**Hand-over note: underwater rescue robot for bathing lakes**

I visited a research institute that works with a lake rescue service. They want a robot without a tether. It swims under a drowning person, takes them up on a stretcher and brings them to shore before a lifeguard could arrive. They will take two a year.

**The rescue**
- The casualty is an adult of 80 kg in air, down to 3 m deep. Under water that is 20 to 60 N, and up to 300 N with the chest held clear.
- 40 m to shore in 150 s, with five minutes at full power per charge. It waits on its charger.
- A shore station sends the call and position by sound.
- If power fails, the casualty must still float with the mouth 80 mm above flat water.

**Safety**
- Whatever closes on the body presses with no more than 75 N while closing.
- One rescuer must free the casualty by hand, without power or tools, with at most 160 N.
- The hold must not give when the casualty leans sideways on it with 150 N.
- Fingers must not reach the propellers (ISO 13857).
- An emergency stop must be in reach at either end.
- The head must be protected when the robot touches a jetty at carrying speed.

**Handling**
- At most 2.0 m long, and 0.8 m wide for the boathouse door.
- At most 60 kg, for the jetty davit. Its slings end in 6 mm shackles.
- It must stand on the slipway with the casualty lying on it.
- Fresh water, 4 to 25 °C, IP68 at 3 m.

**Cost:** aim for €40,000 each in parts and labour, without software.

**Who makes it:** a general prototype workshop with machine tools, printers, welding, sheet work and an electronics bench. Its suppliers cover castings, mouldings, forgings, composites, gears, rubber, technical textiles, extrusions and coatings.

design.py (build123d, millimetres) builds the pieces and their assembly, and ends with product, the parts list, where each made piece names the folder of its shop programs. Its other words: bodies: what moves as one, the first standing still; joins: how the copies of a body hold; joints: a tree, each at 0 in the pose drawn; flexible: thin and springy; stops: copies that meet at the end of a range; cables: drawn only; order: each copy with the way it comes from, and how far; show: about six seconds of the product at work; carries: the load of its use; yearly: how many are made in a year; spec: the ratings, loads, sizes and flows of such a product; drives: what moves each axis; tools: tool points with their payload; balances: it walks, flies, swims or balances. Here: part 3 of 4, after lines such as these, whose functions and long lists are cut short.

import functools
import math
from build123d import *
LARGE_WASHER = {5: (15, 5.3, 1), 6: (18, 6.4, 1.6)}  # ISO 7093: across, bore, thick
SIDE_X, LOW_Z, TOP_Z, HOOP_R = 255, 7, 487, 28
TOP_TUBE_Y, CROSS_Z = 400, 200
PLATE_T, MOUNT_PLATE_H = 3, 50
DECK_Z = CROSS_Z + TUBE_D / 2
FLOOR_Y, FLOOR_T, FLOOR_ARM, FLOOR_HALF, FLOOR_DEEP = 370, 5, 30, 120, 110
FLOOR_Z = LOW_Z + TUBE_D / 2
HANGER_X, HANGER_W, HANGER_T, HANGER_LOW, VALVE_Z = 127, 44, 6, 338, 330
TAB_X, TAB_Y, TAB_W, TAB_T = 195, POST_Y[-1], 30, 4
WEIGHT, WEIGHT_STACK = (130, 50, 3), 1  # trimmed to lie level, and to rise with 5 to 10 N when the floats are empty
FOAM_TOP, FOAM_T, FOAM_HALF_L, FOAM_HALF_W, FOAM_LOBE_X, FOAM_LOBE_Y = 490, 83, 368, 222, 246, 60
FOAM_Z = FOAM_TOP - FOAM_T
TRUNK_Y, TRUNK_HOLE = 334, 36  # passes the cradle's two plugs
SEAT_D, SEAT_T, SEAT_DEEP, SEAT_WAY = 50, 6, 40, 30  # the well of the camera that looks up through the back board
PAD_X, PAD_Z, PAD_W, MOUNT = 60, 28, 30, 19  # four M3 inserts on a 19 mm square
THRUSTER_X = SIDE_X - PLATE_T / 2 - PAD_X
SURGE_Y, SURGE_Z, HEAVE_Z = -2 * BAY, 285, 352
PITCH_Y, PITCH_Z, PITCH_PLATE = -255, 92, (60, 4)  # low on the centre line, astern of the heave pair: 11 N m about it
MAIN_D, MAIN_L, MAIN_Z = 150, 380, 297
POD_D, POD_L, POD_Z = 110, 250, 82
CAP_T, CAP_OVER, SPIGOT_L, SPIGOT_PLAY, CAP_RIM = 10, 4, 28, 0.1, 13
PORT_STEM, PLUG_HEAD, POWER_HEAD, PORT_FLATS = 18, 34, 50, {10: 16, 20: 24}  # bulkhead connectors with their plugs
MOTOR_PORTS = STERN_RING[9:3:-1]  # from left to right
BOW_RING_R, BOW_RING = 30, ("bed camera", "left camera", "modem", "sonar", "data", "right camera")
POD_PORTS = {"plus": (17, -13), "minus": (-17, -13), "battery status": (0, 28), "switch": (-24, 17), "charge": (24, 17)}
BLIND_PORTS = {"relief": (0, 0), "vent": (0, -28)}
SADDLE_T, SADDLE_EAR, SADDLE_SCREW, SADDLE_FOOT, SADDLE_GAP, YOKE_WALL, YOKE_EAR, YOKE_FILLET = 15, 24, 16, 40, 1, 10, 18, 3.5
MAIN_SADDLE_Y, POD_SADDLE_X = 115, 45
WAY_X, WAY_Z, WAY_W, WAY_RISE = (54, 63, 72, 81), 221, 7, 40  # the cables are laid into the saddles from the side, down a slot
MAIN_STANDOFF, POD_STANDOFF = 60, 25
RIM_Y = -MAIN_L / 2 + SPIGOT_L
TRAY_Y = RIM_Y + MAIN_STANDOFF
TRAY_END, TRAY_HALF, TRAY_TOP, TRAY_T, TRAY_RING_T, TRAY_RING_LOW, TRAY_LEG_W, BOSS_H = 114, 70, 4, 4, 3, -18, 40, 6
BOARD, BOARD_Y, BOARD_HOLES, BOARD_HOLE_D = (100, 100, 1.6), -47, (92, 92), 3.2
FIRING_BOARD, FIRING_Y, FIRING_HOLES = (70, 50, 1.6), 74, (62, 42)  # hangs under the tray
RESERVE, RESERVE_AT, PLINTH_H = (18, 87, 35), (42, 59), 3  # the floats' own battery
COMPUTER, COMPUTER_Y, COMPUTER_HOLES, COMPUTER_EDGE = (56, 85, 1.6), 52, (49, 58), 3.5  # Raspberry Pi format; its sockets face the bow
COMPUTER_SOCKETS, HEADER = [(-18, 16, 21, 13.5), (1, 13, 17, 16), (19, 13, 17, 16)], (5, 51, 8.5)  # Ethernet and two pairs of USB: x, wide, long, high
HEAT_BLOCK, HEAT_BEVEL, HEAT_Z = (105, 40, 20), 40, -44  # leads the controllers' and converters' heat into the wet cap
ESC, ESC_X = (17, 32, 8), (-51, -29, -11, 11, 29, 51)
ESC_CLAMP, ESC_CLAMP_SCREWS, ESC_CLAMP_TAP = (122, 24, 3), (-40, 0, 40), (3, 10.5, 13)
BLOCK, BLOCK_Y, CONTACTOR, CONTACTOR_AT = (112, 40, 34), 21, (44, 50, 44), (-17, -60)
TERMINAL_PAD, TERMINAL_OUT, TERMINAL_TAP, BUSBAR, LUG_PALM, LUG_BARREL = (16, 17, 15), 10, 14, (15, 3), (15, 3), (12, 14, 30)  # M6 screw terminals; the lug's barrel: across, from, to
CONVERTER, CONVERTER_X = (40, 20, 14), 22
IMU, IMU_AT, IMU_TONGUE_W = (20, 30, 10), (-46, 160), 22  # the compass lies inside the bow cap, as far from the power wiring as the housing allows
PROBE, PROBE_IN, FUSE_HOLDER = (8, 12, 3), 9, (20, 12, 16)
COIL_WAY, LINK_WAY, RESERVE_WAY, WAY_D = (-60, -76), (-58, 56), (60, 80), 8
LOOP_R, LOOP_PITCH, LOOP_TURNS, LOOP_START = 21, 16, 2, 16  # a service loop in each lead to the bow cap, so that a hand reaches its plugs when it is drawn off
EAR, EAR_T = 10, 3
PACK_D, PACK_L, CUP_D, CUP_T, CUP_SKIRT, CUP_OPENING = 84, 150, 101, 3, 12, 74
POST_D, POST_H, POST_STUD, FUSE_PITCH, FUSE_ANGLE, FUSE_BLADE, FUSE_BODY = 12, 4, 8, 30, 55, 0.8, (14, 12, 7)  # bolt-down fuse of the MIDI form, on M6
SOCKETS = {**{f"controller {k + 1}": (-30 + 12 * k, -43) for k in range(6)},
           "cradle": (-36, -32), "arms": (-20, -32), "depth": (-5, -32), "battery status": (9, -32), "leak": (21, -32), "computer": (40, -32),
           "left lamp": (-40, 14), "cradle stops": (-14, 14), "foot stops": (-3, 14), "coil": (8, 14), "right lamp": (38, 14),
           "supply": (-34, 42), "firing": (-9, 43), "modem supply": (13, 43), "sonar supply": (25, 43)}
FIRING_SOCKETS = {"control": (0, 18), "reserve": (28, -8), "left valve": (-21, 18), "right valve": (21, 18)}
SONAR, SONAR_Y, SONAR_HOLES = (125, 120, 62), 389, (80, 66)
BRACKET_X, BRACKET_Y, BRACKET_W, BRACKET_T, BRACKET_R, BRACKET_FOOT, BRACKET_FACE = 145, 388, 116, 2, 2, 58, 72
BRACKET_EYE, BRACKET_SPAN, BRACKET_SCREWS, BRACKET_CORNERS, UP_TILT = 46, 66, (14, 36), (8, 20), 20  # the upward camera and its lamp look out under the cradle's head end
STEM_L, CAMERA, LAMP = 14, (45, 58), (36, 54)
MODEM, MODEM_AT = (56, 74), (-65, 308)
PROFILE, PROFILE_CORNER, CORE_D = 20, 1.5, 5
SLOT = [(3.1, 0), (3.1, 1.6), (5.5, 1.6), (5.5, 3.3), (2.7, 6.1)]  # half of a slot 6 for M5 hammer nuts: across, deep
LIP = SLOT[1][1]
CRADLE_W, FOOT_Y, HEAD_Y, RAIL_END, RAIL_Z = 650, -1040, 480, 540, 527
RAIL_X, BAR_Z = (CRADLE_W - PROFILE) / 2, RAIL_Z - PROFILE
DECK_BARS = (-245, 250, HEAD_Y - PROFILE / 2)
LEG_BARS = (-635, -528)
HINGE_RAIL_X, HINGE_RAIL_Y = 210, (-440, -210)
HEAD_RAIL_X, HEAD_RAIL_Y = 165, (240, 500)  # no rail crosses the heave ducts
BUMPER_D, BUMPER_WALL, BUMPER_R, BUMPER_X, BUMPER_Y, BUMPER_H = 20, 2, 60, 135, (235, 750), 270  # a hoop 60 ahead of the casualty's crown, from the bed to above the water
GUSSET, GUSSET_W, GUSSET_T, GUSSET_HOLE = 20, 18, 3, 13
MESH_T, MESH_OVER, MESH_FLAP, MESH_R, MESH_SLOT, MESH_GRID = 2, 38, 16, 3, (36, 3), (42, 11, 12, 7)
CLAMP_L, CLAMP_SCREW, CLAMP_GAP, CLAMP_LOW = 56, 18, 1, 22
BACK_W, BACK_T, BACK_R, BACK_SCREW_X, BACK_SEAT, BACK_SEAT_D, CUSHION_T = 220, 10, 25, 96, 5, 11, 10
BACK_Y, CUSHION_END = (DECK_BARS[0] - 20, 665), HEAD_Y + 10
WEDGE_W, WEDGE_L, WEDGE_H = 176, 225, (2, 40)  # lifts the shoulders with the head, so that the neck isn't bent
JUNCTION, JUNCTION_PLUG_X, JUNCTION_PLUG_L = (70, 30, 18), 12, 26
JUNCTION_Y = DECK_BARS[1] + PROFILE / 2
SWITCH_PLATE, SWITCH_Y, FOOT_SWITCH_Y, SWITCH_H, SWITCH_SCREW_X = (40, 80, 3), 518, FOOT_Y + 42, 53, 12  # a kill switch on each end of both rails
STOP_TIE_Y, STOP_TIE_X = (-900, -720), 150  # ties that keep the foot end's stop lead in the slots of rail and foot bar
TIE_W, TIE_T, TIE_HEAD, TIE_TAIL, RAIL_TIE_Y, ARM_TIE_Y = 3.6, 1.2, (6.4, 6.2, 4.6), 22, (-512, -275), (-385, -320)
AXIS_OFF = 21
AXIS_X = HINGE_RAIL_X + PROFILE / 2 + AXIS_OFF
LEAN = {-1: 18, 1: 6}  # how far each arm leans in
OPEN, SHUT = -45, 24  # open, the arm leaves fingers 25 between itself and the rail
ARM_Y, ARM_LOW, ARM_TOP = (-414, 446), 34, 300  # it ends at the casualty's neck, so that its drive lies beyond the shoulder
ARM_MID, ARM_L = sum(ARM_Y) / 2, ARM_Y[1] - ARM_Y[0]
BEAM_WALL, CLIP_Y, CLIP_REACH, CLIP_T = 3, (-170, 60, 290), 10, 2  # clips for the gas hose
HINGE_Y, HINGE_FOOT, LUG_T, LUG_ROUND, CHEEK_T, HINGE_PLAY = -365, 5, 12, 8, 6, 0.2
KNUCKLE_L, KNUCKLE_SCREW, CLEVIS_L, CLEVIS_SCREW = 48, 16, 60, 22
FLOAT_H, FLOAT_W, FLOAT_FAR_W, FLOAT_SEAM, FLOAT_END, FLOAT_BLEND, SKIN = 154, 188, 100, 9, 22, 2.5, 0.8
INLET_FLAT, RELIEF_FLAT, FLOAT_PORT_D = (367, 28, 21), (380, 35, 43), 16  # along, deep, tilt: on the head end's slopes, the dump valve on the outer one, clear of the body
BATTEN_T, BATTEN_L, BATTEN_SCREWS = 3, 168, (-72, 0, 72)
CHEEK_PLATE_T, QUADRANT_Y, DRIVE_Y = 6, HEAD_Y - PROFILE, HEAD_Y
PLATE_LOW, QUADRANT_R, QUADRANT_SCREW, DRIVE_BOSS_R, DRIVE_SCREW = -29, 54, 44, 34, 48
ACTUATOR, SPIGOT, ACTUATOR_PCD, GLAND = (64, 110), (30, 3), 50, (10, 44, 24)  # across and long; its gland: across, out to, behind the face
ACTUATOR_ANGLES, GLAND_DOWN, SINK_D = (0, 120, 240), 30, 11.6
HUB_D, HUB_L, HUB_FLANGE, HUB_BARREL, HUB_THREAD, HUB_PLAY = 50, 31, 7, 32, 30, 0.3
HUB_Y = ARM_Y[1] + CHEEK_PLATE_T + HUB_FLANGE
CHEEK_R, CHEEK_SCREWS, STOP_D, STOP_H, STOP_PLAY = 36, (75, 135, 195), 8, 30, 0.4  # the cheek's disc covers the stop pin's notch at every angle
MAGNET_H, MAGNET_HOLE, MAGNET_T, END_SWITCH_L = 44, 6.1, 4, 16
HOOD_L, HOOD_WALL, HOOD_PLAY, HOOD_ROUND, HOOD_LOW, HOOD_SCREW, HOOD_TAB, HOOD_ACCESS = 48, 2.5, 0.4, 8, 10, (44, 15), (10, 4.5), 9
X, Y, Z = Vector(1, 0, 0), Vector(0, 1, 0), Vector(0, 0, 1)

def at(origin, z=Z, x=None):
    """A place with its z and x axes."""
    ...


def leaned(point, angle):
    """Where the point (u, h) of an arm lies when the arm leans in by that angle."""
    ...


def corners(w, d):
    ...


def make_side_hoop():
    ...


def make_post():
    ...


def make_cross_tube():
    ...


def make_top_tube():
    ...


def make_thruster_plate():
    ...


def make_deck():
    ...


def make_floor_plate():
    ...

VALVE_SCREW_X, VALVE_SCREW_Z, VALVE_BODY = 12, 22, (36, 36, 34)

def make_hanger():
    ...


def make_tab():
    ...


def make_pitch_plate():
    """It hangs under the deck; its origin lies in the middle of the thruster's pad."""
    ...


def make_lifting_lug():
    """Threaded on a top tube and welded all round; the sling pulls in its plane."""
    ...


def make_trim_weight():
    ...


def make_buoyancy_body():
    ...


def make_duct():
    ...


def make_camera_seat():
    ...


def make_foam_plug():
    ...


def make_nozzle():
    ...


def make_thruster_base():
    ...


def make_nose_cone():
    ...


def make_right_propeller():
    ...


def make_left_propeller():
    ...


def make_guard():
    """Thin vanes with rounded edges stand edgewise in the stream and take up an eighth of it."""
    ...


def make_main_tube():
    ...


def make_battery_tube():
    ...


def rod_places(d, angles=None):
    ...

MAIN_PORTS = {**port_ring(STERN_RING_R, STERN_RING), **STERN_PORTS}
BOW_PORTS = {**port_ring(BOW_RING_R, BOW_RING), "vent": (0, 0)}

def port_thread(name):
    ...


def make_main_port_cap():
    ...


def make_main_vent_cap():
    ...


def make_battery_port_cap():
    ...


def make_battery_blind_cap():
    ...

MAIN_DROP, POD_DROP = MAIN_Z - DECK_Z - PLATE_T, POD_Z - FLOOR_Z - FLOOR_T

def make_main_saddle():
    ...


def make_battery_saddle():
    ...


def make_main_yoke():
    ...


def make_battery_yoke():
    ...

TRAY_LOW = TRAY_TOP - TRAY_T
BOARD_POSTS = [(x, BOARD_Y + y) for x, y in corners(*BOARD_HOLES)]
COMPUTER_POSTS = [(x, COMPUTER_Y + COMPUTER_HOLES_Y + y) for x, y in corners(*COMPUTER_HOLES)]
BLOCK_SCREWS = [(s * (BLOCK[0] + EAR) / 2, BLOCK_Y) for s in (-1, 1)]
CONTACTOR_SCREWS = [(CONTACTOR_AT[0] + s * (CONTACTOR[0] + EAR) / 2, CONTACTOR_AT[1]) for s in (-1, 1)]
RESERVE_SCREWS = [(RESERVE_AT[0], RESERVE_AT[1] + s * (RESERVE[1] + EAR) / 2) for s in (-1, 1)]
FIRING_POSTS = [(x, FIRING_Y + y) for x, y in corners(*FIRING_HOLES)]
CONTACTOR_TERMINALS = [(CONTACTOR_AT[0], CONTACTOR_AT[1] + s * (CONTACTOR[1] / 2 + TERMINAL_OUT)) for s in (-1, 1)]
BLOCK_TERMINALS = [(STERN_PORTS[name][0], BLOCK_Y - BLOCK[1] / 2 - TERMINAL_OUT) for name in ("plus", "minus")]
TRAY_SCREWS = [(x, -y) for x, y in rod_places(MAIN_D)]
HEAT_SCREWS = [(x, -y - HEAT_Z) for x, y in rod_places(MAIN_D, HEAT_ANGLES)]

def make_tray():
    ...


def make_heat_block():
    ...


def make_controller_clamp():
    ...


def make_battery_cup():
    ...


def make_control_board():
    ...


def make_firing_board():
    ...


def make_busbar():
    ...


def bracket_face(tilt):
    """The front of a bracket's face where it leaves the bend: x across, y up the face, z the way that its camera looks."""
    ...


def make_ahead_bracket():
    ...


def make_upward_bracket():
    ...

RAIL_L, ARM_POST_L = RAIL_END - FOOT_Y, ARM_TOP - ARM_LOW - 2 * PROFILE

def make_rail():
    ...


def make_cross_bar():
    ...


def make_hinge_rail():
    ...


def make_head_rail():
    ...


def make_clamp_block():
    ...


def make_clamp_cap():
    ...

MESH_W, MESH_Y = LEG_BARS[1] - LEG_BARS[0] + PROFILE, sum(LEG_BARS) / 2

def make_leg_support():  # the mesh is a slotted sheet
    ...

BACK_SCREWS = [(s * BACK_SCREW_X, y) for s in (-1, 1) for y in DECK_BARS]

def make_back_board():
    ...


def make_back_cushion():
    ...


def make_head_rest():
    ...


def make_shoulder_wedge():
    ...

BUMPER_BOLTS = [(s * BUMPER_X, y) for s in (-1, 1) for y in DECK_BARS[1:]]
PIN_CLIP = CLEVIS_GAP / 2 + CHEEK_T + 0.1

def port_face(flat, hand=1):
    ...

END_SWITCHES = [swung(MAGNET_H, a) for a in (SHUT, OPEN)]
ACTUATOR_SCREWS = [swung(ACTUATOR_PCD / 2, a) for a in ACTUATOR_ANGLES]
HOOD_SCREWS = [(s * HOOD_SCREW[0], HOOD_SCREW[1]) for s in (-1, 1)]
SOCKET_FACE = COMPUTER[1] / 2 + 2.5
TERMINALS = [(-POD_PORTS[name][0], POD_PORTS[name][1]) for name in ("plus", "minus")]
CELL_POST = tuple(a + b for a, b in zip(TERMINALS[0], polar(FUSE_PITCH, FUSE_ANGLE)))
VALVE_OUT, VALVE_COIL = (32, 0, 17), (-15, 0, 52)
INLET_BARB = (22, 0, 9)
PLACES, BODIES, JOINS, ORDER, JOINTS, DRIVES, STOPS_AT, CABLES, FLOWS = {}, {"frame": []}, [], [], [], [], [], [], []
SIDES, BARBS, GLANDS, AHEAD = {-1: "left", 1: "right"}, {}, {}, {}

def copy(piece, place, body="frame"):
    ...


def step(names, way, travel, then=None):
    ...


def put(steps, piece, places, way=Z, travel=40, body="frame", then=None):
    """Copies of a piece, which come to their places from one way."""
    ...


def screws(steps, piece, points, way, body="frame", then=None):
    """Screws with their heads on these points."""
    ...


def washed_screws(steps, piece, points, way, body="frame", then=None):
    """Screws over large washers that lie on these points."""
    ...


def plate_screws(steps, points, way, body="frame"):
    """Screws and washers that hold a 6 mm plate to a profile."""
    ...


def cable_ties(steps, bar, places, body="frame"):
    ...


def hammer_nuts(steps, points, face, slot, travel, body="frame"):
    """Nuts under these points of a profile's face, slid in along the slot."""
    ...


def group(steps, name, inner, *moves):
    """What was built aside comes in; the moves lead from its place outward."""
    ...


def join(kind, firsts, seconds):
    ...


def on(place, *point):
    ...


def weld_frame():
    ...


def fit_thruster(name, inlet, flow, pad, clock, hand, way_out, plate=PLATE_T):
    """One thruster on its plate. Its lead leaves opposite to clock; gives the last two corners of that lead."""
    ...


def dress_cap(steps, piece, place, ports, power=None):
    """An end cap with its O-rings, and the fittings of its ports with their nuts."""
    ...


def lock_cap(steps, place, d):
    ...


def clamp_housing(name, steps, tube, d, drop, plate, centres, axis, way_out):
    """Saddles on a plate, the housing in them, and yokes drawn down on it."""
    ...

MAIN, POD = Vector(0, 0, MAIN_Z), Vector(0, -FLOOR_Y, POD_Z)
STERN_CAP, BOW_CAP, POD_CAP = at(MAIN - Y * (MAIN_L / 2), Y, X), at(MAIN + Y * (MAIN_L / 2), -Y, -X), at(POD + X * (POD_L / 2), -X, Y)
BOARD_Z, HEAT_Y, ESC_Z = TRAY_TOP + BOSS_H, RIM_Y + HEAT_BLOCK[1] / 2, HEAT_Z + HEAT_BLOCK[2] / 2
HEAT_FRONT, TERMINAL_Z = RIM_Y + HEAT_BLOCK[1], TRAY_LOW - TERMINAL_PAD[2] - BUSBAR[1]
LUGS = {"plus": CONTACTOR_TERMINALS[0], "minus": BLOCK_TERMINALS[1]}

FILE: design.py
def fit_main_housing():
    """For service its plugs are pulled, the yokes come off, and it is lifted out astern. On the bench the vent plug comes out first, then the bow cap, whose leads are unplugged from it, then the tube."""
    steps, tray, vent = [], [], []
    under = lambda x, y: at(MAIN + (x, y, TRAY_LOW), -Z, X)
    dress_cap(steps, "Main port cap", STERN_CAP, MAIN_PORTS, "Power connector")
    join("glue", ["Main port cap-1"], put(steps, "Leak probe", [at(MAIN + (0, RIM_Y, PROBE_IN - MAIN_D / 2), Y, Z)], Y, 10))

    # Controllers and converters lose 30 W at most; through thermal paste, block and cap that leaves them about 25 K over the water
    block = put(steps, "Heat block", [Pos(MAIN + (0, HEAT_Y, HEAT_Z))], Y, 10)
    screws(steps, "Cap screw M3x50", [MAIN + (x, HEAT_FRONT, HEAT_Z + z) for x, z in HEAT_SCREWS], Y)
    put(steps, "Speed controller", [Pos(MAIN + (x, HEAT_Y, ESC_Z)) for x in ESC_X], Y, 40)
    put(steps, "Controller clamp", [Pos(MAIN + (0, HEAT_Y, ESC_Z + ESC[2]))], Z, 10)
    screws(steps, "Button screw M3x20", [MAIN + (x, HEAT_Y, ESC_Z + ESC[2] + ESC_CLAMP[2]) for x in ESC_CLAMP_SCREWS], Z)
    for s, piece in ((-1, "Converter 12 V"), (1, "Converter 5 V")):
        join("glue", block, put(steps, piece, [at(MAIN + (s * CONVERTER_X, HEAT_FRONT, HEAT_Z), Y, X)], Y, 10))  # with thermal epoxy

    put(steps, "Long standoff", [on(STERN_CAP, x, y, SPIGOT_L) for x, y in rod_places(MAIN_D)], Y, 10)
    shelf = put(tray, "Tray", [Pos(MAIN)])
    put(tray, "Distribution block", [under(0, BLOCK_Y)], -Z, 30)
    put(tray, "Contactor", [under(*CONTACTOR_AT)], -Z, 30)
    screws(tray, "Tapping screw 2.9x9.5", [MAIN + (x, y, TRAY_LOW - EAR_T) for x, y in BLOCK_SCREWS + CONTACTOR_SCREWS], -Z)
    bridged = [MAIN + (x, y, TERMINAL_Z) for x, y in (CONTACTOR_TERMINALS[1], BLOCK_TERMINALS[0])]
    put(tray, "Busbar", [at((bridged[0] + bridged[1]) / 2, Z, Y)], -Z, 30)
    screws(tray, "Button screw M6x16", bridged, -Z)
    put(tray, "Firing board", [Pos(0, 0, -BOSS_H) * under(0, FIRING_Y)], -Z, 30)
    screws(tray, "Tapping screw 2.9x9.5", [MAIN + (x, y, TRAY_LOW - BOSS_H - FIRING_BOARD[2]) for x, y in FIRING_POSTS], -Z)
    put(tray, "Reserve battery", [Pos(MAIN + (*RESERVE_AT, TRAY_TOP + PLINTH_H))])
    screws(tray, "Tapping screw 2.9x9.5", [MAIN + (x, y, TRAY_TOP + PLINTH_H + EAR_T) for x, y in RESERVE_SCREWS], Z)
    join("glue", shelf, put(tray, "Attitude sensor", [Pos(MAIN + (*IMU_AT, TRAY_TOP))]))  # by damping tape
    put(tray, "Control board", [Pos(MAIN + (0, BOARD_Y, BOARD_Z))])
    screws(tray, "Tapping screw 2.9x9.5", [MAIN + (x, y, BOARD_Z + BOARD[2]) for x, y in BOARD_POSTS], Z)
    put(tray, "Computer", [Pos(MAIN + (0, COMPUTER_Y, BOARD_Z))])
    screws(tray, "Tapping screw 2.2x6.5", [MAIN + (x, y, BOARD_Z + COMPUTER[2]) for x, y in COMPUTER_POSTS], Z)
    group(steps, "loaded tray", tray, Y * 30)
    screws(steps, "Button screw M3x8", [MAIN + (x, TRAY_Y + TRAY_RING_T, z) for x, z in TRAY_SCREWS], Y)

    # The two power connectors' tails end in crimped lugs, which lie straight under their terminals; the battery is still unplugged when they are screwed on
    lugs = [MAIN + (x, y, TERMINAL_Z) for x, y in LUGS.values()]
    put(steps, "Cable lug", [at(lugs[0], Z, -Y)], -Z, 10, then=X * -80)
    put(steps, "Cable lug", [at(lugs[1], Z, -Y)], -Z, 40)
    screws(steps, "Button screw M6x16", lugs, -Z)
    tube = put(steps, "Main tube", [at(MAIN, Y, X)], Y, MAIN_L)
    lock_cap(steps, STERN_CAP, MAIN_D)
    dress_cap(vent, "Main vent cap", BOW_CAP, BOW_PORTS)
    group(steps, "vent cap", vent, Y * 40)
    lock_cap(steps, BOW_CAP, MAIN_D)
    clamp_housing("Main", steps, tube, MAIN_D, MAIN_DROP, PLATE_T, [MAIN + Y * (s * MAIN_SADDLE_Y) for s in SIDES], Y, [Z * 300])


PACK_X = POD_L / 2 - SPIGOT_L - POD_STANDOFF - CUP_T


def fit_battery_housing():
    """The pack is charged through its socket, and a venting cell blows off through the relief valve. To change it, its three plugs and the vent plug are pulled, and the port cap draws it out through the right side frame."""
    steps, blind = [], []
    left = at(POD - X * (POD_L / 2), X, -Y)
    rods = lambda x: [POD + (x, y, z) for y, z in rod_places(POD_D)]
    dress_cap(steps, "Battery port cap", POD_CAP, POD_PORTS, "Battery connector")
    join("glue", ["Battery port cap-1"], put(steps, "Leak probe", [at(POD + (POD_L / 2 - SPIGOT_L, 0, PROBE_IN - POD_D / 2), -X, Z)], -X, 10))
    put(steps, "Short standoff", rods(POD_L / 2 - SPIGOT_L), -X, 10)
    screws(steps, "Rod M3x170", [at(p, X) for p in rods(PACK_X + CUP_T + 5)], -X)
    put(steps, "Battery cup", [at(POD + X * (PACK_X + CUP_T), -X, Y)], -X, 180)
    pack, cells = at(POD + X * PACK_X, X, -Y), []
    battery = put(cells, "Battery", [pack])

    # Fuse and contact sockets are tightened on the bench, with the pack switched off; it then plugs onto the connectors' pins, so no tool goes between it and the cap
    plus, minus, cell = (on(pack, *p, POST_H) for p in (*TERMINALS, CELL_POST))
    put(cells, "Fuse", [at((plus + cell) / 2, X, cell - plus)], X, 15)
    put(cells, "Lock nut M6", [cell + X * FUSE_BLADE], X, 15)
    put(cells, "Contact socket", [plus + X * FUSE_BLADE, minus], X, 15)
    join("glue", battery, put(cells, "Fuse holder", [pack * Pos(*POD_PORTS["battery status"])], X, 15))
    group(steps, "fused battery", cells, X * -200)
    put(steps, "Battery cup", [at(POD + X * (PACK_X - PACK_L - CUP_T), X, -Y)], -X, 40)
    put(steps, "Lock nut M3", rods(PACK_X - PACK_L - CUP_T), -X, 20)
    tube = put(steps, "Battery tube", [at(POD, X, -Y)], -X, POD_L)
    lock_cap(steps, POD_CAP, POD_D)
    dress_cap(blind, "Battery blind cap", left, BLIND_PORTS)
    group(steps, "blind cap", blind, X * -40)
    lock_cap(steps, left, POD_D)
    clamp_housing("Battery", steps, tube, POD_D, POD_DROP, FLOOR_T, [POD + X * (s * POD_SADDLE_X) for s in SIDES], X, [Z * 62, Y * -160])


def fit_sensors():
    """The modem, the sonar, and a camera and a lamp on each bracket; gives the end of each camera's and lamp's stem and the way that it looks."""
    top, eyes = DECK_Z + PLATE_T, {}
    put(ORDER, "Modem", [(*MODEM_AT, DECK_Z)], -Z, 20)
    put(ORDER, "Thin nut M12", [(*MODEM_AT, top)], Z, 16)
    put(ORDER, "Sonar", [Pos(0, SONAR_Y, top)], Y, 150)
    screws(ORDER, "Button screw M4x10", [(x, SONAR_Y + y, DECK_Z) for x, y in corners(*SONAR_HOLES)], -Z)
    for s, piece, tilt in ((-1, "Ahead bracket", 0), (1, "Upward bracket", UP_TILT)):
        steps, place = [], Pos(s * BRACKET_X, BRACKET_Y, top)
        face = place * bracket_face(tilt).location
        look = on(face, 0, 0, 1) - face.position
        put(steps, piece, [place])
        for unit, inboard in (("Camera", 1), ("Lamp", -1)):
            eye = on(face, s * inboard * BRACKET_SPAN / 2, BRACKET_EYE, 0)
            put(steps, unit, [eye], look, 20)
            put(steps, "Thin nut M12", [eye - look * BRACKET_T], -look, 16)
            eyes[s, unit] = eye - look * STEM_L, look
        group(ORDER, piece.lower(), steps, Z * 5, Y * 150)
        screws(ORDER, "Button screw M4x12", [on(place, 0, y, BRACKET_T) for y in BRACKET_SCREWS], Z)
        put(ORDER, "Lock nut M4", [on(place, 0, y, -PLATE_T) for y in BRACKET_SCREWS], -Z, 10)
    return eyes


def valve_place(s):
    return at((s * HANGER_X, -TOP_TUBE_Y - (HANGER_T + VALVE_BODY[1]) / 2, VALVE_Z), Z, X * s)

def fit_stern_and_floor():
    front = HANGER_T / 2 - TOP_TUBE_Y
    put(ORDER, "Gas valve", [valve_place(s) for s in SIDES], -Y, 50)
    screws(ORDER, "Button screw M4x16", [(s * HANGER_X + k * VALVE_SCREW_X, front, VALVE_Z + VALVE_SCREW_Z) for s in SIDES for k in SIDES], Y)
    top = FLOOR_Z + FLOOR_T
    for k in range(WEIGHT_STACK):
        put(ORDER, "Trim weight", [Pos(0, FLOOR_Y + s * SADDLE_FOOT, top + k * WEIGHT[2]) for s in SIDES])
    holes = [Vector(x, FLOOR_Y + y) for x, y in corners(2 * POD_SADDLE_X, 2 * SADDLE_FOOT)]
    screws(ORDER, "Cap screw M5x20", [p + Z * (top + WEIGHT_STACK * WEIGHT[2]) for p in holes], Z)
    put(ORDER, "Lock nut M5", [p + Z * FLOOR_Z for p in holes], -Z, 9)


SEAT_Z = FOAM_TOP - SEAT_DEEP


def fit_buoyancy_body():
    steps, tabs = [], corners(2 * TAB_X, 2 * TAB_Y)
    foam = put(steps, "Buoyancy body", [Pos(0, 0, FOAM_Z)])
    join("glue", foam, put(steps, "Duct", [Pos(s * THRUSTER_X, 0, FOAM_Z) for s in SIDES], Z, FOAM_T) + put(steps, "Foam plug", [(x, y, FOAM_Z) for x, y in tabs], -Z, 45))
    join("glue", foam, put(steps, "Camera seat", [(0, 0, SEAT_Z)], Z, 45))
    put(steps, "Camera", [(0, 0, SEAT_Z + SEAT_T)], Z, 55)  # it tells when the casualty lies over the board
    put(steps, "Thin nut M12", [(0, 0, SEAT_Z)], -Z, 55)
    group(ORDER, "buoyancy", steps, Z * 120)
    for end in SIDES:
        washed_screws(ORDER, "Button screw M6x20", [(s * TAB_X, end * TAB_Y, FOAM_Z - TAB_T) for s in SIDES], -Z, then=Y * (end * 220))


def hinge_plane(s, lean):
    """For side s: the place of (u, y, h), and the directions u and h, when the arm leans in by that angle."""
    u, h = (Vector(s * a, 0, b) for a, b in (leaned((1, 0), lean), leaned((0, 1), lean)))
    return lambda a, y, b: Vector(s * AXIS_X, y, RAIL_Z) + u * a + h * b, u, h


def cheek_plate(s, y, lean):
    """The place of a plate that is drawn in u and h and begins at y."""
    spot, u, h = hinge_plane(s, lean)
    return at(spot(0, y + CHEEK_PLATE_T * (s > 0), 0), u.cross(h), u)


def clamp_bolts(x, end):
    return [Vector(x, end * TOP_TUBE_Y + k * CLAMP_SCREW, RAIL_Z + PROFILE / 2) for k in SIDES]


def fit_arm(cradle, s):
    name, hub, half = SIDES[s] + " arm", SIDES[s] + " hub", PROFILE / 2
    arm, drive, bag, pinned = [], [], [], []
    fixed, out, _ = hinge_plane(s, 0)
    spot, u, h = hinge_plane(s, LEAN[s])

    # The actuator, on its plate behind the head bar, beyond the casualty's shoulder; the quadrant stands in front of that bar, and a hood covers what lies between them
    face, front = DRIVE_Y + CHEEK_PLATE_T, QUADRANT_Y - CHEEK_PLATE_T
    case = at(fixed(0, face, 0), -Y, (-out).rotate(Axis.Y, -s * GLAND_DOWN))
    actuator = [copy("Actuator case", case), copy("Actuator output", at(case.position, -Y, h), hub)]
    drive.append(step(actuator, Z, 40))
    put(drive, "Drive plate", [at(case.position, -Y, X)], -Y, 60)
    screws(drive, "Countersunk screw M5x16", [fixed(a, DRIVE_Y + SINK_D / 2 - 1.12 * 5, b) for a, b in ACTUATOR_SCREWS], -Y)
    group(cradle, SIDES[s] + " drive", drive, Y * 5, Z * 80)
    plate_screws(cradle, [fixed(k * DRIVE_SCREW, face, -PROFILE) for k in SIDES], Y)
    GLANDS[s] = on(case, GLAND[1], 0, -GLAND[2]), case.x_axis.direction
    quadrant = put(cradle, "Quadrant", [cheek_plate(s, front, 0)], -Y, 40)
    plate_screws(cradle, [fixed(k * QUADRANT_SCREW, front, -PROFILE) for k in SIDES], -Y)
    put(cradle, "End switch", [fixed(a, front, b) for a, b in END_SWITCHES], Y, 14)
    put(cradle, "Drive hood", [at(fixed(0, front, 0), Y, -X)], Y, HOOD_L + ACTUATOR[1])
    put(cradle, "Button screw M4x10", [fixed(a, QUADRANT_Y + HOOD_TAB[1], b) for a, b in HOOD_SCREWS], Y, HOOD_L + 5)

    # The hinge rail, fixed to its cross bar by a screw and a gusset
    x, bar_back = s * HINGE_RAIL_X, DECK_BARS[0] + half
    heel = Vector(x, bar_back + GUSSET_HOLE, RAIL_Z - half)
    put(cradle, "Hinge rail", [at((x, HINGE_RAIL_Y[0], RAIL_Z), Y, Z)])
    washed_screws(cradle, "Button screw M5x25", [(x, DECK_BARS[0], RAIL_Z + half)], Z)
    washed_screws(cradle, "Cap screw M6x90", clamp_bolts(x, -1), Z)
    hammer_nuts(cradle, [heel], -Z, Y, 20)
    put(cradle, "Gusset", [at((x, bar_back, RAIL_Z - half), -Z, Y)], -Z)
    screws(cradle, "Button screw M5x8", [(x, bar_back + GUSSET_T, BAR_Z)], Y)
    screws(cradle, "Button screw M5x8", [heel - Z * GUSSET_T], -Z)

    # The arm's frame
    posts = (ARM_Y[0] + half, ARM_Y[1] - half)
    put(arm, "Arm beam", [at(spot(0, ARM_Y[0], ARM_LOW + half), Y, h)], h, 40, name)
    put(arm, "Arm post", [at(spot(0, y, ARM_LOW + PROFILE), h, Y) for y in posts], h, 40, name)
    screws(arm, "Cap screw M6x35", [spot(0, y, ARM_LOW) for y in posts], -h, name)
    battens = [(y, FLOAT_H + k) for y in posts for k in BATTEN_SCREWS]
    hammer_nuts(arm, [spot(half, *p) for p in battens], u, h, ARM_POST_L, name)
    hammer_nuts(arm, [spot(0, ARM_Y[1], b) for b in CHEEK_SCREWS], Y, h, ARM_POST_L, name)
    bar = put(arm, "Arm bar", [at(spot(0, ARM_Y[0], ARM_TOP - half), Y, h)], h, 40, name)
    washed_screws(arm, "Button screw M6x35", [spot(0, y, ARM_TOP) for y in posts], h, name)
    cable_ties(arm, bar, [at(spot(0, y, ARM_TOP - half), Y, u) for y in ARM_TIE_Y], name)
    knuckle = put(arm, "Knuckle", [at(spot(0, HINGE_Y, ARM_LOW), -h, Y)], -h, 40, name)
    put(arm, "Hose clip", [at(spot(0, y, ARM_LOW), -h, -u) for y in CLIP_Y], -h, 20, name)
    screws(arm, "Button screw M5x8", [spot(0, y, ARM_LOW - CLIP_T) for y in CLIP_Y], -h, name)
    screws(arm, "Button screw M5x35", [spot(0, HINGE_Y + k * KNUCKLE_SCREW, ARM_LOW + PROFILE) for k in SIDES], h, name)
    put(arm, "Lock nut M5", [at(spot(0, HINGE_Y + k * KNUCKLE_SCREW, ARM_LOW - HINGE_FOOT), -h, u) for k in SIDES], -h, 45, name)
    for k in SIDES:
        join("press", knuckle, put(arm, "Hinge bush", [spot(0, HINGE_Y + k * LUG_T / 2, 0)], Y * k, 10, name))

    # The float: two skins of coated nylon, welded by radio frequency round their seam and to the flanges of inlet and relief valve; it is drawn full at every angle
    seam, skin = spot(half + SKIN, ARM_MID, FLOAT_H), "Float" if s > 0 else "Left float"
    inlet, relief = at(seam, -u, Y) * port_face(INLET_FLAT, -s).location, at(seam, u, Y) * port_face(RELIEF_FLAT, s).location
    inlet = at(inlet.position, inlet.z_axis.direction, -h)
    inner = put(bag, skin + " inner skin", [at(seam, -u, Y)], u, 40, name)
    elbow = put(bag, "Float inlet", [inlet], inlet.z_axis.direction, 10, name)
    outer = put(bag, skin + " outer skin", [at(seam, u, Y)], u, 20, name)
    join("weld", inner, elbow + outer)
    join("weld", outer, put(bag, "Relief valve", [relief], relief.z_axis.direction, 10, name))
    BARBS[s] = on(inlet, *INLET_BARB)
    FLOWS.append({"of": "carbon dioxide", "bar": 0.14, "in": list(BARBS[s] + h * 2), "out": list(on(relief, 0, 0, -10)), "bore": 3})
    group(arm, SIDES[s] + " float", bag, u * 90)
    put(arm, "Batten", [at(spot(half + 2 * SKIN, y, FLOAT_H), u, Y) for y in posts], u, 20, name)
    screws(arm, "Button screw M5x10", [spot(half + 2 * SKIN + BATTEN_T, *p) for p in battens], u, name)

    # The cheek with its stop pin and magnet, gripped in the slip hub
    cheek_back = ARM_Y[1] + CHEEK_PLATE_T
    cheek = put(pinned, "Arm cheek", [cheek_plate(s, ARM_Y[1], LEAN[s])], Y, 20, name)
    pin = put(pinned, "Stop pin", [spot(0, ARM_Y[1], STOP_H)], Y, 10, name)
    join("press", cheek, pin)  # with the cheek flat on the press's table, where the pin stops flush
    group(arm, SIDES[s] + " cheek", pinned, Y * 20)
    plate_screws(arm, [spot(0, cheek_back, b) for b in CHEEK_SCREWS], Y, name)
    join("glue", cheek, put(arm, "Magnet", [spot(0, cheek_back - MAGNET_T, MAGNET_H)], Y, 10, name))  # under a skin of epoxy; it works the two end switches across 2 mm, without touching
    put(arm, "Slip hub", [at(spot(0, HUB_Y, 0), -Y, h)], Y, 30, hub)
    nut = put(arm, "Slip nut", [at(spot(0, ARM_Y[1], 0), -Y, h)], -Y, 25, hub)

    # The clevis, pinned to the knuckle. Its nuts slide into the hinge rail as the hub slides onto the actuator's keyed shaft
    feet = [HINGE_Y + k * CLEVIS_SCREW for k in SIDES]
    put(arm, "Clevis", [at(fixed(-AXIS_OFF, HINGE_Y, 0), out, Y)], -out)
    put(arm, "Hinge pin", [at(fixed(0, HINGE_Y, 0), Y)], -Y, 40)
    for k in SIDES:
        put(arm, "Circlip", [at(fixed(0, HINGE_Y + k * (PIN_CLIP + 0.05), 0), Y * k, Z)], Y * k, 6)
    screws(arm, "Button screw M5x10", [fixed(HINGE_FOOT - AXIS_OFF, y, 0) for y in feet], out)
    put(arm, "Hammer nut", [at(fixed(-AXIS_OFF - LIP, y, 0), out, Y) for y in feet], -out, 10)
    group(cradle, name + " module", arm, Y * -110, h * 120)
    washed_screws(cradle, "Button screw M6x16", [spot(0, HUB_Y - HUB_L, 0)], -Y, hub)
    put(cradle, "Eye bolt", [at((x, HINGE_RAIL_Y[0], RAIL_Z), -Y, X)], -Y, 15)

    # The actuator shuts the arm until it stalls on the body, with 50 N at the top bar; its brake then holds the arm, open or shut, without power.
    # The hub slips at 28 N m: a rescuer pulls the top bar outward with 100 N, and the arm stays where it is left. The end switches then set the zero anew.
    # A full float turns the arm in with 13 N m when it is open, and out with 3 N m when it is shut.
    hinge = {"type": "hinge", "at": list(fixed(0, ARM_MID, 0)), "axis": list(Y * -s), "range": [OPEN - LEAN[s], SHUT - LEAN[s]]}
    slip = SIDES[s] + " slip hub"
    JOINTS.append({"name": name, "on": "frame", "moves": hub, **hinge})
    JOINTS.append({"name": slip, "on": hub, "moves": name, **hinge, "holds_by": nut + cheek})
    DRIVES.append({"joint": name, "by": actuator, "rated": 15, "peak": 18, "speed": 60, "brake": True})  # 0.1 and 0.12 N m at 2,000 rpm, 200:1, 75%
    STOPS_AT.extend({"joint": slip, "at": end, "between": pin + quadrant} for end in hinge["range"])


def fit_cradle():
    cradle, half = [], PROFILE / 2
    bars = [(y, BAR_Z) for y in DECK_BARS] + [(y, BAR_Z - MESH_T) for y in LEG_BARS] + [(FOOT_Y + half, BAR_Z)]
    inside, level = RAIL_X - half, RAIL_Z - half
    rails = put(cradle, "Rail", [at((s * RAIL_X, FOOT_Y, RAIL_Z), Y, X) for s in SIDES])
    for s in SIDES:
        hammer_nuts(cradle, [(s * inside, y, RAIL_Z) for y in [y for y, _ in bars] + [FOOT_SWITCH_Y + k * SWITCH_SCREW_X for k in SIDES]], X * -s, -Y, RAIL_L + 10)
    hammer_nuts(cradle, [(RAIL_X, MESH_Y, RAIL_Z + half)], Z, -Y, RAIL_L)
    cradle.append({"put": [copy("Leg support", Pos(0, MESH_Y, level - MESH_T))], "path": [[-30, 0, 0], [0, 0, -60]]})
    put(cradle, "Cross bar", [at((-CRADLE_W / 2, y, z), X, Y) for y, z in bars], -Z)
    seats = [(s * (inside - GUSSET_HOLE), y, z + half) for s in SIDES for y, z in bars] + [(x, y, level) for x, y in BACK_SCREWS + BUMPER_BOLTS]
    seats += [(s * x, y, level) for s in SIDES for x, y in zip((HINGE_RAIL_X, HEAD_RAIL_X, HEAD_RAIL_X), DECK_BARS)]
    hammer_nuts(cradle, seats, Z, -X, CRADLE_W + 10)
    hammer_nuts(cradle, [(s * AXIS_X + k * QUADRANT_SCREW, QUADRANT_Y, BAR_Z) for s in SIDES for k in SIDES], -Y, -X, CRADLE_W + 10)
    ears = [Vector(s * (JUNCTION[0] + EAR) / 2, JUNCTION_Y, BAR_Z) for s in SIDES]
    backs = [(s * AXIS_X + k * DRIVE_SCREW, DRIVE_Y, BAR_Z) for s in SIDES for k in SIDES] + [(s * HINGE_RAIL_X, DECK_BARS[0] + half, BAR_Z) for s in SIDES]
    hammer_nuts(cradle, ears + backs, Y, -X, CRADLE_W + 10)
    put(cradle, "Gusset", [at((s * inside, y, level), Z, X * -s) for s in SIDES for y, _ in bars])
    for s in SIDES:
        screws(cradle, "Button screw M5x8", [(s * (inside - GUSSET_T), y, RAIL_Z) for y, _ in bars], X * -s)
    for piece, low in (("Button screw M5x8", BAR_Z), ("Button screw M5x10", BAR_Z - MESH_T)):
        screws(cradle, piece, [(s * (inside - GUSSET_HOLE), y, level + GUSSET_T) for s in SIDES for y, z in bars if z == low], Z)
    put(cradle, "Washer M5", [(RAIL_X, MESH_Y, RAIL_Z + half + MESH_T)])
    screws(cradle, "Button screw M5x8", [(RAIL_X, MESH_Y, RAIL_Z + half + MESH_T + 1)], Z)
    put(cradle, "Junction", [at((0, JUNCTION_Y, BAR_Z), Y, X)], Y)
    screws(cradle, "Button screw M5x8", [p + Y * EAR_T for p in ears], Y)
    put(cradle, "Head rail", [at((s * HEAD_RAIL_X, HEAD_RAIL_Y[0], RAIL_Z), Y, Z) for s in SIDES], Z, 70)
    washed_screws(cradle, "Button screw M5x25", [(s * HEAD_RAIL_X, y, RAIL_Z + half) for s in SIDES for y in DECK_BARS[1:]], Z)
    washed_screws(cradle, "Cap screw M6x90", [p for s in SIDES for p in clamp_bolts(s * HEAD_RAIL_X, 1)], Z)
    put(cradle, "Eye bolt", [at((s * HEAD_RAIL_X, HEAD_RAIL_Y[1], RAIL_Z), Y, X) for s in SIDES], Y, 15)  # the four flat eyes take tow and mooring lines, along their shanks; slings go to the frame's lugs
    bumper = put(cradle, "Head bumper", [Pos(0, 0, RAIL_Z)], Z, 70)
    join("press", bumper, put(cradle, "Tube plug", [(s * BUMPER_X, BUMPER_Y[0], RAIL_Z) for s in SIDES], -Y, 15))
    bolts = [Vector(x, y, RAIL_Z + BUMPER_D / 2) for x, y in BUMPER_BOLTS]
    put(cradle, "Washer M5", bolts, Z, 10)
    screws(cradle, "Button screw M5x25", [p + Z for p in bolts], Z)
    for s, rail in zip(SIDES, rails):
        inward, plates = X * -s, [Vector(s * inside, y, RAIL_Z) for y in (SWITCH_Y, FOOT_SWITCH_Y)]
        switch_screws = [p + Y * (k * SWITCH_SCREW_X) for p in plates for k in SIDES]
        hammer_nuts(cradle, switch_screws[:2], inward, Y, 45)  # those at the foot end went in with the cross bars' nuts
        put(cradle, "Switch plate", [at(p, inward, Y * -s) for p in plates], inward)
        screws(cradle, "Button screw M5x8", [p + inward * SWITCH_PLATE[2] for p in switch_screws], inward)
        put(cradle, "Kill switch", [p + Z * SWITCH_H for p in plates], -inward, 30)
        put(cradle, "Thin nut M12", [p + Z * SWITCH_H + inward * SWITCH_PLATE[2] for p in plates], inward, 20)
        fit_arm(cradle, s)
        cable_ties(cradle, [rail], [at((s * RAIL_X, y, RAIL_Z), Y, inward) for y in RAIL_TIE_Y])
    cable_ties(cradle, rails[1:], [at((RAIL_X, y, RAIL_Z), Y, -Z) for y in STOP_TIE_Y])
    cable_ties(cradle, ["Cross bar-6"], [at((s * STOP_TIE_X, FOOT_Y + half, BAR_Z), X, -Z) for s in SIDES])
    board = put(cradle, "Back board", [Pos(0, 0, level)])
    screws(cradle, "Button screw M5x10", [(x, y, level + BACK_SEAT) for x, y in BACK_SCREWS], Z)
    cushion = put(cradle, "Back cushion", [Pos(0, 0, level + BACK_T)])
    join("glue", board, cushion + put(cradle, "Head rest", [at((0, CUSHION_END + 5, level + BACK_T), Y, -X)]))
    join("glue", cushion, put(cradle, "Shoulder wedge", [at((-WEDGE_W / 2, CUSHION_END - WEDGE_L, level + BACK_T + CUSHION_T), X, Y)]))
    for k, y in enumerate(DECK_BARS[:2]):  # self-adhesive pads keep the aluminium off the stainless frame
        join("glue", [f"Cross bar-{k + 1}"], put(cradle, "Rest pad", [Pos(s * SIDE_X, y, BAR_Z - half) for s in SIDES], -Z, 10))

    # Four split clamps hold the cradle on the carrier; their eight bolts pass through the rails, so it can't slide
    clamps = {end: [Vector(s * x, end * TOP_TUBE_Y, TOP_Z) for s in SIDES] for end, x in zip(SIDES, (HINGE_RAIL_X, HEAD_RAIL_X))}
    halves = {end: put(ORDER, "Clamp block", [at(p - X * half, X, Y) for p in clamps[end]]) for end in SIDES}
    group(ORDER, "cradle", cradle, Z * 100)
    for k, end in enumerate(SIDES):
        halves[end] += put(ORDER, "Clamp cap", [at(p + X * half, -X, Y) for p in clamps[end]], -Z, 42, then=Y * (end * 100))
        seats = [p + (0, s * CLAMP_SCREW, -CLAMP_LOW) for p in clamps[end] for s in SIDES]
        put(ORDER, "Large washer M6", seats, -Z, 20)
        put(ORDER, "Lock nut M6", [p - Z * LARGE_WASHER[6][2] for p in seats], -Z, 20)
        join("clamp", [f"Top tube-{k + 1}"], halves[end])
    put(ORDER, "Gas cartridge", [valve_place(s) for s in SIDES], -Z, 20)


def lead(d, points, colour="black", moving=None):
    """A cable along these corners, rounded to over three diameters. moving: (body, first corner that it carries)."""
    points, through = [Vector(p) for p in points], []
    ways = [(b - a).normalized() for a, b in zip(points, points[1:])]
    for k, p in enumerate(points):
        before, after = ways[max(k - 1, 0)], ways[min(k, len(ways) - 1)]
        bend = before.get_angle(after)
        tangent = max(3.2 * d * math.tan(math.radians(bend) / 2), 2 * (bend > 1))
        for spot, way in ((p - before * tangent, before), (p + after * tangent, after)):
            if through and (spot - Vector(through[-1][1])).length < 3:
                if k < len(points) - 1:
                    continue
                through.pop()
            through.append([moving[0] if moving and k >= moving[1] else "frame", [round(v, 2) for v in spot], [round(v, 3) for v in way]])
    CABLES.append({"d": d, "finish": colour + " rubber", "through": through})


def port_end(cap, ports, name, outside):
    """Where a lead meets a connector: at its plug outside, or at its pins inside."""
    head = POWER_HEAD if port_thread(name) == 20 else PLUG_HEAD
    return on(cap, *ports[name], -CAP_T - head if outside else PORT_STEM - CAP_T)


def from_port(cap, ports, name, reach, outside=False):
    """The first two corners of a lead that leaves a connector straight."""
    end, inward = port_end(cap, ports, name, outside), cap.z_axis.direction
    return [end, end + inward * (-reach if outside else reach)]


def wire_inside():
    m = lambda x, y, z: MAIN + (x, y, z)
    stern = lambda name, reach=24: from_port(STERN_CAP, MAIN_PORTS, name, reach)
    top, esc_z, block_back = BOARD_Z + BOARD[2], ESC_Z + ESC[2] / 2, BLOCK_Y - BLOCK[1] / 2
    esc_back, esc_front, riser = HEAT_Y - ESC[1] / 2, HEAT_Y + ESC[1] / 2, HEAT_FRONT + CONVERTER[2] / 2
    contactor_x, contactor_y = CONTACTOR_AT

    def bow(name, reach=LOOP_START):
        """From a connector of the bow cap through its service loop, which lies toward the top or the bottom of the tube, clear of the compass."""
        pins, start = from_port(BOW_CAP, BOW_PORTS, name, reach)
        up = start.Z - MAIN_Z
        out = Vector(start.X, 0, up + math.copysign(BOW_RING_R, up)).normalized() * LOOP_R
        return [pins, *[start + out - out.rotate(Axis.Y, 90 * k) - Y * (LOOP_PITCH * k / 4) for k in range(4 * LOOP_TURNS + 1)]]

    def to_socket(name, z):
        x, y = SOCKETS[name]
        return [m(x, BOARD_Y + y, z), m(x, BOARD_Y + y, top)]

    def to_firing(name, z):
        x, y = FIRING_SOCKETS[name]
        return [m(x, FIRING_Y - y, z), m(x, FIRING_Y - y, TRAY_LOW - BOSS_H - FIRING_BOARD[2])]

    def to_header(y, z):
        return [m(-COMPUTER_HOLES[0] / 2, y, z), m(-COMPUTER_HOLES[0] / 2, y, top + HEADER[2])]

    # The controllers: a flat three-core to each motor's connector, a pair from the block, and a pulse lead from the board
    for k, (x, name) in enumerate(zip(ESC_X, MOTOR_PORTS)):
        lead(2.4, [*stern(name, 8), m(x, esc_back - 8, esc_z), m(x, esc_back, esc_z)])
        for wire, colour in ((x - 4, "red"), (x + 4, "black")):
            under = [m(wire, TRAY_Y, esc_z), m(wire, TRAY_Y + 12, -CONTACTOR[2] - 4), m(wire, BLOCK_Y, -CONTACTOR[2] - 4), m(wire, BLOCK_Y, -BLOCK[2])]
            lead(2.8, [m(wire, esc_front, esc_z), *(under if abs(wire - contactor_x) < CONTACTOR[0] / 2 else [m(wire, block_back, esc_z)])], colour)
        pulse = x - math.copysign(1.5, x)
        lead(1.6, [m(pulse, esc_front, esc_z), m(pulse, HEAT_FRONT + 3, esc_z), m(pulse, HEAT_FRONT + 3, 19), *to_socket(f"controller {k + 1}", 19)], "white")

    # Contactor, distribution block and converters
    for (name, (x, y)), colour in zip(LUGS.items(), ("red", "black")):
        pins = stern(name)[0]
        lead(10.5, [pins, (x, y - LUG_BARREL[2], pins.Z)], colour)
    lead(3, [*stern("arms"), m(34, HEAT_Y + 10, -10), m(34, block_back, -10)], "red")
    supply_y, astern = BOARD_Y + SOCKETS["supply"][1], RESERVE_SCREWS[0][1]
    for s, colour, end in ((-1, "yellow", [m(-55.5, supply_y, 12), m(-55.5, supply_y, 30), *to_socket("supply", 30)]), (1, "orange", [m(55.5, astern, 12), m(55.5, astern, 34), *to_header(18, 34)])):
        feed = [p + X * (s * 1.5) for p in stern("battery status")]
        lead(2.5, [*feed, m(s * 4, riser - 14, 18), m(s * 4, riser, 18), m(s * 4, riser, ESC_Z)], "red")
        lead(2.5, [m(s * 40, riser, ESC_Z), m(s * 40, riser, -8), m(s * 55.5, riser, 12), *end], colour)
    lead(2, [m(contactor_x - CONTACTOR[0] / 2, COIL_WAY[1], -12), m(*COIL_WAY, -12), m(*COIL_WAY, 24), m(-30, -50, 44), *to_socket("coil", 44)], "blue")

    # The firing board: its link to the control board, its reserve battery, and the two valves
    lead(3, [*to_firing("control", -30)[::-1], m(*LINK_WAY, -30), m(*LINK_WAY, 24), m(-46, 10, 39), *to_socket("firing", 39)], "grey")
    for shift, colour in ((Y * -1.25, "red"), (Y * 1.25, "black")):
        lead(1.6, [p + shift for p in (m(RESERVE_AT[0] + RESERVE[0] / 2, RESERVE_WAY[1], 20), m(*RESERVE_WAY, 20), m(*RESERVE_WAY, -22), *to_firing("reserve", -22))], colour)
    for s, side in SIDES.items():
        lead(2.5, [*stern(side + " valve"), m(s * 52, -128, -10), m(s * 62, -108, -24), m(s * 62, 46, -24), *to_firing(side + " valve", -24)], "grey")

    # The control board's leads to the stern cap
    for name in ("left lamp", "right lamp", "foot stops", "cradle stops", "depth", "cradle", "arms", "battery status"):
        x, y = SOCKETS[name]
        z = 26 if y < 0 else 35
        shift = {"cradle stops": X * -1.5, "cradle": X * 1.5, "arms": Z * 3, "battery status": Z * 3}.get(name, Vector())
        lead(2.5, [*[p + shift for p in stern(name.replace("cradle stops", "cradle"))], m(0.9 * x, TRAY_Y - 8, z), *to_socket(name, z)], "grey")
    low = PROBE_IN - MAIN_D / 2
    lead(1.6, [m(0, RIM_Y + PROBE[2], low), m(0, TRAY_Y - 3, low), m(0, TRAY_Y - 3, 22.5), m(15, TRAY_Y + 6, 22.5), *to_socket("leak", 22.5)], "white")

    # The computer, and its leads to the bow cap
    lead(2.5, [*to_socket("computer", 30)[::-1], *to_header(30, 30)], "grey")
    lead(2, [*[p - Z * 3 for p in stern("battery status", 12)], m(-22, -140, 22), m(-22, TRAY_Y - 14, 49), *to_header(42, 49)], "white")  # from the pack's fuel gauge
    compass = m(IMU_AT[0], IMU_AT[1] - IMU[1] / 2, TRAY_TOP + IMU[2] / 2)
    lead(2.5, [compass, m(IMU_AT[0], 54, TRAY_TOP + IMU[2] / 2), m(IMU_AT[0], 54, 30), *to_header(54, 30)], "grey")
    lead(2, [*bow("modem"), m(-30, TRAY_END + 6, 34), *to_header(64, 34)], "grey")
    for name, z in (("modem", 42), ("sonar", 48)):
        pins = [p - X * 3 for p in bow(name, LOOP_START + LOOP_PITCH / 2)]
        lead(2.5, [*pins, m(pins[0].X - 9, TRAY_END + 12, z), *to_socket(name + " supply", z)], "yellow")
    ethernet, first, second = (socket[0] for socket in COMPUTER_SOCKETS)
    for name, x, z in (("sonar", ethernet, 7), ("left camera", first, 4), ("bed camera", first, 12), ("data", second, 4), ("right camera", second, 12)):
        lead(3.5, [*bow(name)[:-1], m(x, COMPUTER_Y + SOCKET_FACE + 36, top + z), m(x, COMPUTER_Y + SOCKET_FACE, top + z)])

    # In the battery housing
    for name, start, d, colour in (("battery status", FUSE_HOLDER[2], 4, "red"), ("switch", 0, 2.5, "blue"), ("charge", 0, 4, "orange")):
        pins = port_end(POD_CAP, POD_PORTS, name, False)
        lead(d, [(PACK_X + start, pins.Y, pins.Z), pins], colour)
    pins, probe = port_end(POD_CAP, POD_PORTS, "battery status", False) - Z * 3.5, POD + (POD_L / 2 - SPIGOT_L - PROBE[2], 0, PROBE_IN - POD_D / 2)
    lead(1.2, [probe, probe - X * 10, probe + (-10, 0, 8.5), probe + (8, 0, 8.5), pins - X * 6, pins], "white")

def wire_outside(motors, eyes):
    plug_y = MAIN_L / 2 + CAP_T + PLUG_HEAD
    stern, bow = (lambda name, y: from_port(STERN_CAP, MAIN_PORTS, name, -y - plug_y, True)), (lambda name, y: from_port(BOW_CAP, BOW_PORTS, name, y - plug_y, True))

    def to_bow(name, x, turn, end):
        """From the stern cap, through the saddles' slots."""
        plug, corner = stern(name, turn)
        return [plug, corner, (x, turn, corner.Z), (x, turn, WAY_Z), (x, end, WAY_Z)]

    # Motors
    for name, end in motors.items():
        s, turn = math.copysign(1, MAIN_PORTS[name][0]), end[0]
        way = {"heave": lambda: [*stern(name, -276), (s * 120, -276, stern(name, -276)[0].Z), (s * 120, -276, turn.Z), (s * 120, 0, turn.Z)],
               "surge": lambda: [*stern(name, turn.Y), (s * 100, turn.Y, turn.Z)],
               "pitch": lambda: [*stern(name, -308), (turn.X, -308, turn.Z)],
               "sway": lambda: [*stern(name, -256), (WAY_X[0], -256, WAY_Z), (WAY_X[0], -58, WAY_Z), (turn.X, -58, turn.Z)]}
        lead(6, [*way[name.split()[-1]](), *end])

    # From the battery housing
    for name, d, colour in (("plus", 10.5, "red"), ("minus", 10.5, "black"), ("battery status", 6, "black")):
        pod, plug = port_end(POD_CAP, POD_PORTS, name, True), port_end(STERN_CAP, MAIN_PORTS, name, True)
        lead(d, [pod, (222, pod.Y, pod.Z), (222, pod.Y, 175), (plug.X, pod.Y, 175), (plug.X, pod.Y, plug.Z), plug], colour)

    # Sonar, modem and bed camera
    sonar, modem, camera = Vector(0, SONAR_Y - SONAR[1] / 2 - 20, DECK_Z + PLATE_T + SONAR[2] / 2), Vector(*MODEM_AT, DECK_Z + STEM_L), Vector(0, 0, SEAT_Z + SEAT_T - STEM_L)
    lead(4.5, [*bow("sonar", 252), sonar - Y * 18, sonar])
    lead(4.5, [*bow("modem", 256), (modem.X, modem.Y, bow("modem", 256)[0].Z), modem])
    lead(4.5, [*bow("bed camera", 252), (0, 252, FOAM_Z - 10), (0, 0, FOAM_Z - 10), camera])

    # The foot end's kill switches, one after the other: along the right rail's lower slot, and across in the foot bar's
    foot, deep = Vector(RAIL_X - PROFILE / 2 - STEM_L, FOOT_SWITCH_Y, RAIL_Z + SWITCH_H), SLOT[3][1]
    first, second, slot_z = foot + Y * 2.5, foot - Y * 2.5, RAIL_Z - PROFILE / 2 + deep
    lead(4.5, [*stern("foot stops", -320), (40, -465, 425), (RAIL_X, -470, 490), (RAIL_X, -495, slot_z), (RAIL_X, -930, slot_z), (RAIL_X, -955, 500), (first.X - 15, first.Y, 500), first - X * 15, first])
    across = [second, second - X * 15, Vector(second.X - 15, second.Y, BAR_Z), Vector(230, FOOT_Y + PROFILE - deep, BAR_Z)]
    lead(4, across + [Vector(-p.X, p.Y, p.Z) for p in across[::-1]])

    for s, side in SIDES.items():
        for unit, way in (("Camera", bow(side + " camera", 256)), ("Lamp", to_bow(side + " lamp", s * WAY_X[2], -250, 245))):
            stud, look = eyes[s, unit]
            behind = stud - look * 12
            lead(4.5, [*way, behind - Y * 25, behind, stud])
        coil = on(valve_place(s), *VALVE_COIL)
        lead(4.5, [*stern(side + " valve", -310), (s * 60, coil.Y, coil.Z), coil])

        # The cradle's two plugs, and from its junction the end switches, the actuator and the kill switch
        name, turn = ("cradle", -250) if s < 0 else ("arms", -264)
        x, plug = s * WAY_X[3], Vector(s * JUNCTION_PLUG_X, JUNCTION_Y + JUNCTION[1] + JUNCTION_PLUG_L, BAR_Z)
        lead(4.5, [*to_bow(name, x, turn, 225), (x, 225, FOAM_Z - 18), (plug.X, TRUNK_Y, FOAM_Z - 18), (plug.X, TRUNK_Y, BAR_Z), plug])
        fixed, _, _ = hinge_plane(s, 0)
        spot, u, h = hinge_plane(s, LEAN[s])

        def to_junction(lane, start):
            """From behind the head bar: under it, over the top tube, and along the back board's underside."""
            x, y = s * (130 - 6 * lane), JUNCTION_Y + 9 + 5.5 * lane
            return [(x, start.Y, start.Z), (x, QUADRANT_Y - 14, start.Z), (x, TOP_TUBE_Y + 20, BAR_Z), (x, y, BAR_Z), (s * JUNCTION[0] / 2, y, BAR_Z)]

        tail_y, behind = QUADRANT_Y - CHEEK_PLATE_T + END_SWITCH_L, DRIVE_Y + 14
        for lane, (a, b) in enumerate(END_SWITCHES):
            beside = math.copysign(ACTUATOR[0] / 2 + 6, a)
            low = fixed(beside, behind, -36 - 5 * lane)
            lead(2.5, [fixed(a, tail_y, b), fixed(a, behind, b), fixed(beside, behind, 16), low, *to_junction(lane, low)])
        gland, way = GLANDS[s]
        low = gland + way * 36
        lead(5, [gland, low, *to_junction(2, low)])
        tail = Vector(s * (RAIL_X - PROFILE / 2 - STEM_L), SWITCH_Y, RAIL_Z + SWITCH_H)
        low = fixed(-ACTUATOR[0] / 2 - 16, SWITCH_Y, -42)
        lead(4, [tail, (low.X, tail.Y, tail.Z), low, *to_junction(3, low)])

        # The gas hose crosses to the arm near the hinge's axis
        outlet, barb = on(valve_place(s), *VALVE_OUT), BARBS[s]
        lead(6, [outlet, (s * 235, outlet.Y, outlet.Z), (s * 235, -322, outlet.Z + 30), (s * 235, -322, RAIL_Z + 4), (s * 235, -290, RAIL_Z + 4),
                 *[spot(-CLIP_REACH, y, ARM_LOW - 4) for y in (CLIP_Y[0] - 20, CLIP_Y[-1] + 20)], spot(-20, barb.Y, ARM_LOW - 4), barb - h * 40, barb], "yellow", (side + " arm", 5))


weld_frame()
MOTORS = {}
for s, side in SIDES.items():
    MOTORS[side + " surge"] = fit_thruster(side + " surge", (s * THRUSTER_X, SURGE_Y + PAD_Z, SURGE_Z), -Y, X * s, X * s, s, Y * -200)
    MOTORS[side + " heave"] = fit_thruster(side + " heave", (s * THRUSTER_X, 0, HEAVE_Z + PAD_Z), -Z, X * s, X * s, s, Z * 220)
MOTORS["pitch"] = fit_thruster("pitch", (0, PITCH_Y, PITCH_Z + PAD_Z), -Z, Y, Y, -1, Y * -220, PITCH_PLATE[1])
MOTORS["sway"] = fit_thruster("sway", (PAD_Z, 0, DECK_Z - PAD_X), -X, Z, Y, 1, X * 350)
fit_battery_housing()
fit_main_housing()
EYES = fit_sensors()
fit_stern_and_floor()
fit_buoyancy_body()
fit_cradle()
wire_inside()
wire_outside(MOTORS, EYES)


def copies(piece, shape):
    return [place * shape for place in PLACES[piece]]


if __name__ == "__main__":
    assembly = Compound(children=[
        *copies("Side hoop", make_side_hoop()),  # Side hoop
        *copies("Post", make_post()),  # Post
        *copies("Cross tube", make_cross_tube()),  # Cross tube
        *copies("Top tube", make_top_tube()),  # Top tube
        *copies("Thruster plate", make_thruster_plate()),  # Thruster plate
        *copies("Tab", make_tab()),  # Tab
        *copies("Floor plate", make_floor_plate()),  # Floor plate
        *copies("Deck", make_deck()),  # Deck
        *copies("Hanger", make_hanger()),  # Hanger
        *copies("Pitch plate", make_pitch_plate()),  # Pitch plate
        *copies("Lifting lug", make_lifting_lug()),  # Lifting lug
        *copies("Trim weight", make_trim_weight()),  # Trim weight
        *copies("Buoyancy body", make_buoyancy_body()),  # Buoyancy body
        *copies("Duct", make_duct()),  # Duct
        *copies("Foam plug", make_foam_plug()),  # Foam plug
        *copies("Camera seat", make_camera_seat()),  # Camera seat
        *copies("Nozzle", make_nozzle()),  # Nozzle
        *copies("Thruster base", make_thruster_base()),  # Thruster base
        *copies("Nose cone", make_nose_cone()),  # Nose cone
        *copies("Left propeller", make_left_propeller()),  # Left propeller
        *copies("Right propeller", make_right_propeller()),  # Right propeller
        *copies("Guard", make_guard()),  # Guard
        *copies("Main tube", make_main_tube()),  # Main tube
        *copies("Main port cap", make_main_port_cap()),  # Main port cap
        *copies("Main vent cap", make_main_vent_cap()),  # Main vent cap
        *copies("Main saddle", make_main_saddle()),  # Main saddle
        *copies("Main yoke", make_main_yoke()),  # Main yoke
        *copies("Tray", make_tray()),  # Tray
        *copies("Heat block", make_heat_block()),  # Heat block
        *copies("Controller clamp", make_controller_clamp()),  # Controller clamp
        *copies("Control board", make_control_board()),  # Control board
        *copies("Firing board", make_firing_board()),  # Firing board
        *copies("Busbar", make_busbar()),  # Busbar
        *copies("Battery tube", make_battery_tube()),  # Battery tube
        *copies("Battery port cap", make_battery_port_cap()),  # Battery port cap
        *copies("Battery blind cap", make_battery_blind_cap()),  # Battery blind cap
        *copies("Battery saddle", make_battery_saddle()),  # Battery saddle
        *copies("Battery yoke", make_battery_yoke()),  # Battery yoke
        *copies("Battery cup", make_battery_cup()),  # Battery cup
        *copies("Ahead bracket", make_ahead_bracket()),  # Ahead bracket
        *copies("Upward bracket", make_upward_bracket()),  # Upward bracket
        *copies("Rail", make_rail()),  # Rail
        *copies("Cross bar", make_cross_bar()),  # Cross bar
        *copies("Hinge rail", make_hinge_rail()),  # Hinge rail
        *copies("Head rail", make_head_rail()),  # Head rail
        *copies("Clamp block", make_clamp_block()),  # Clamp block
        *copies("Clamp cap", make_clamp_cap()),  # Clamp cap
        *copies("Leg support", make_leg_support()),  # Leg support
        *copies("Back board", make_back_board()),  # Back board
        *copies("Back cushion", make_back_cushion()),  # Back cushion
        *copies("Head rest", make_head_rest()),  # Head rest
        *copies("Shoulder wedge", make_shoulder_wedge()),  # Shoulder wedge
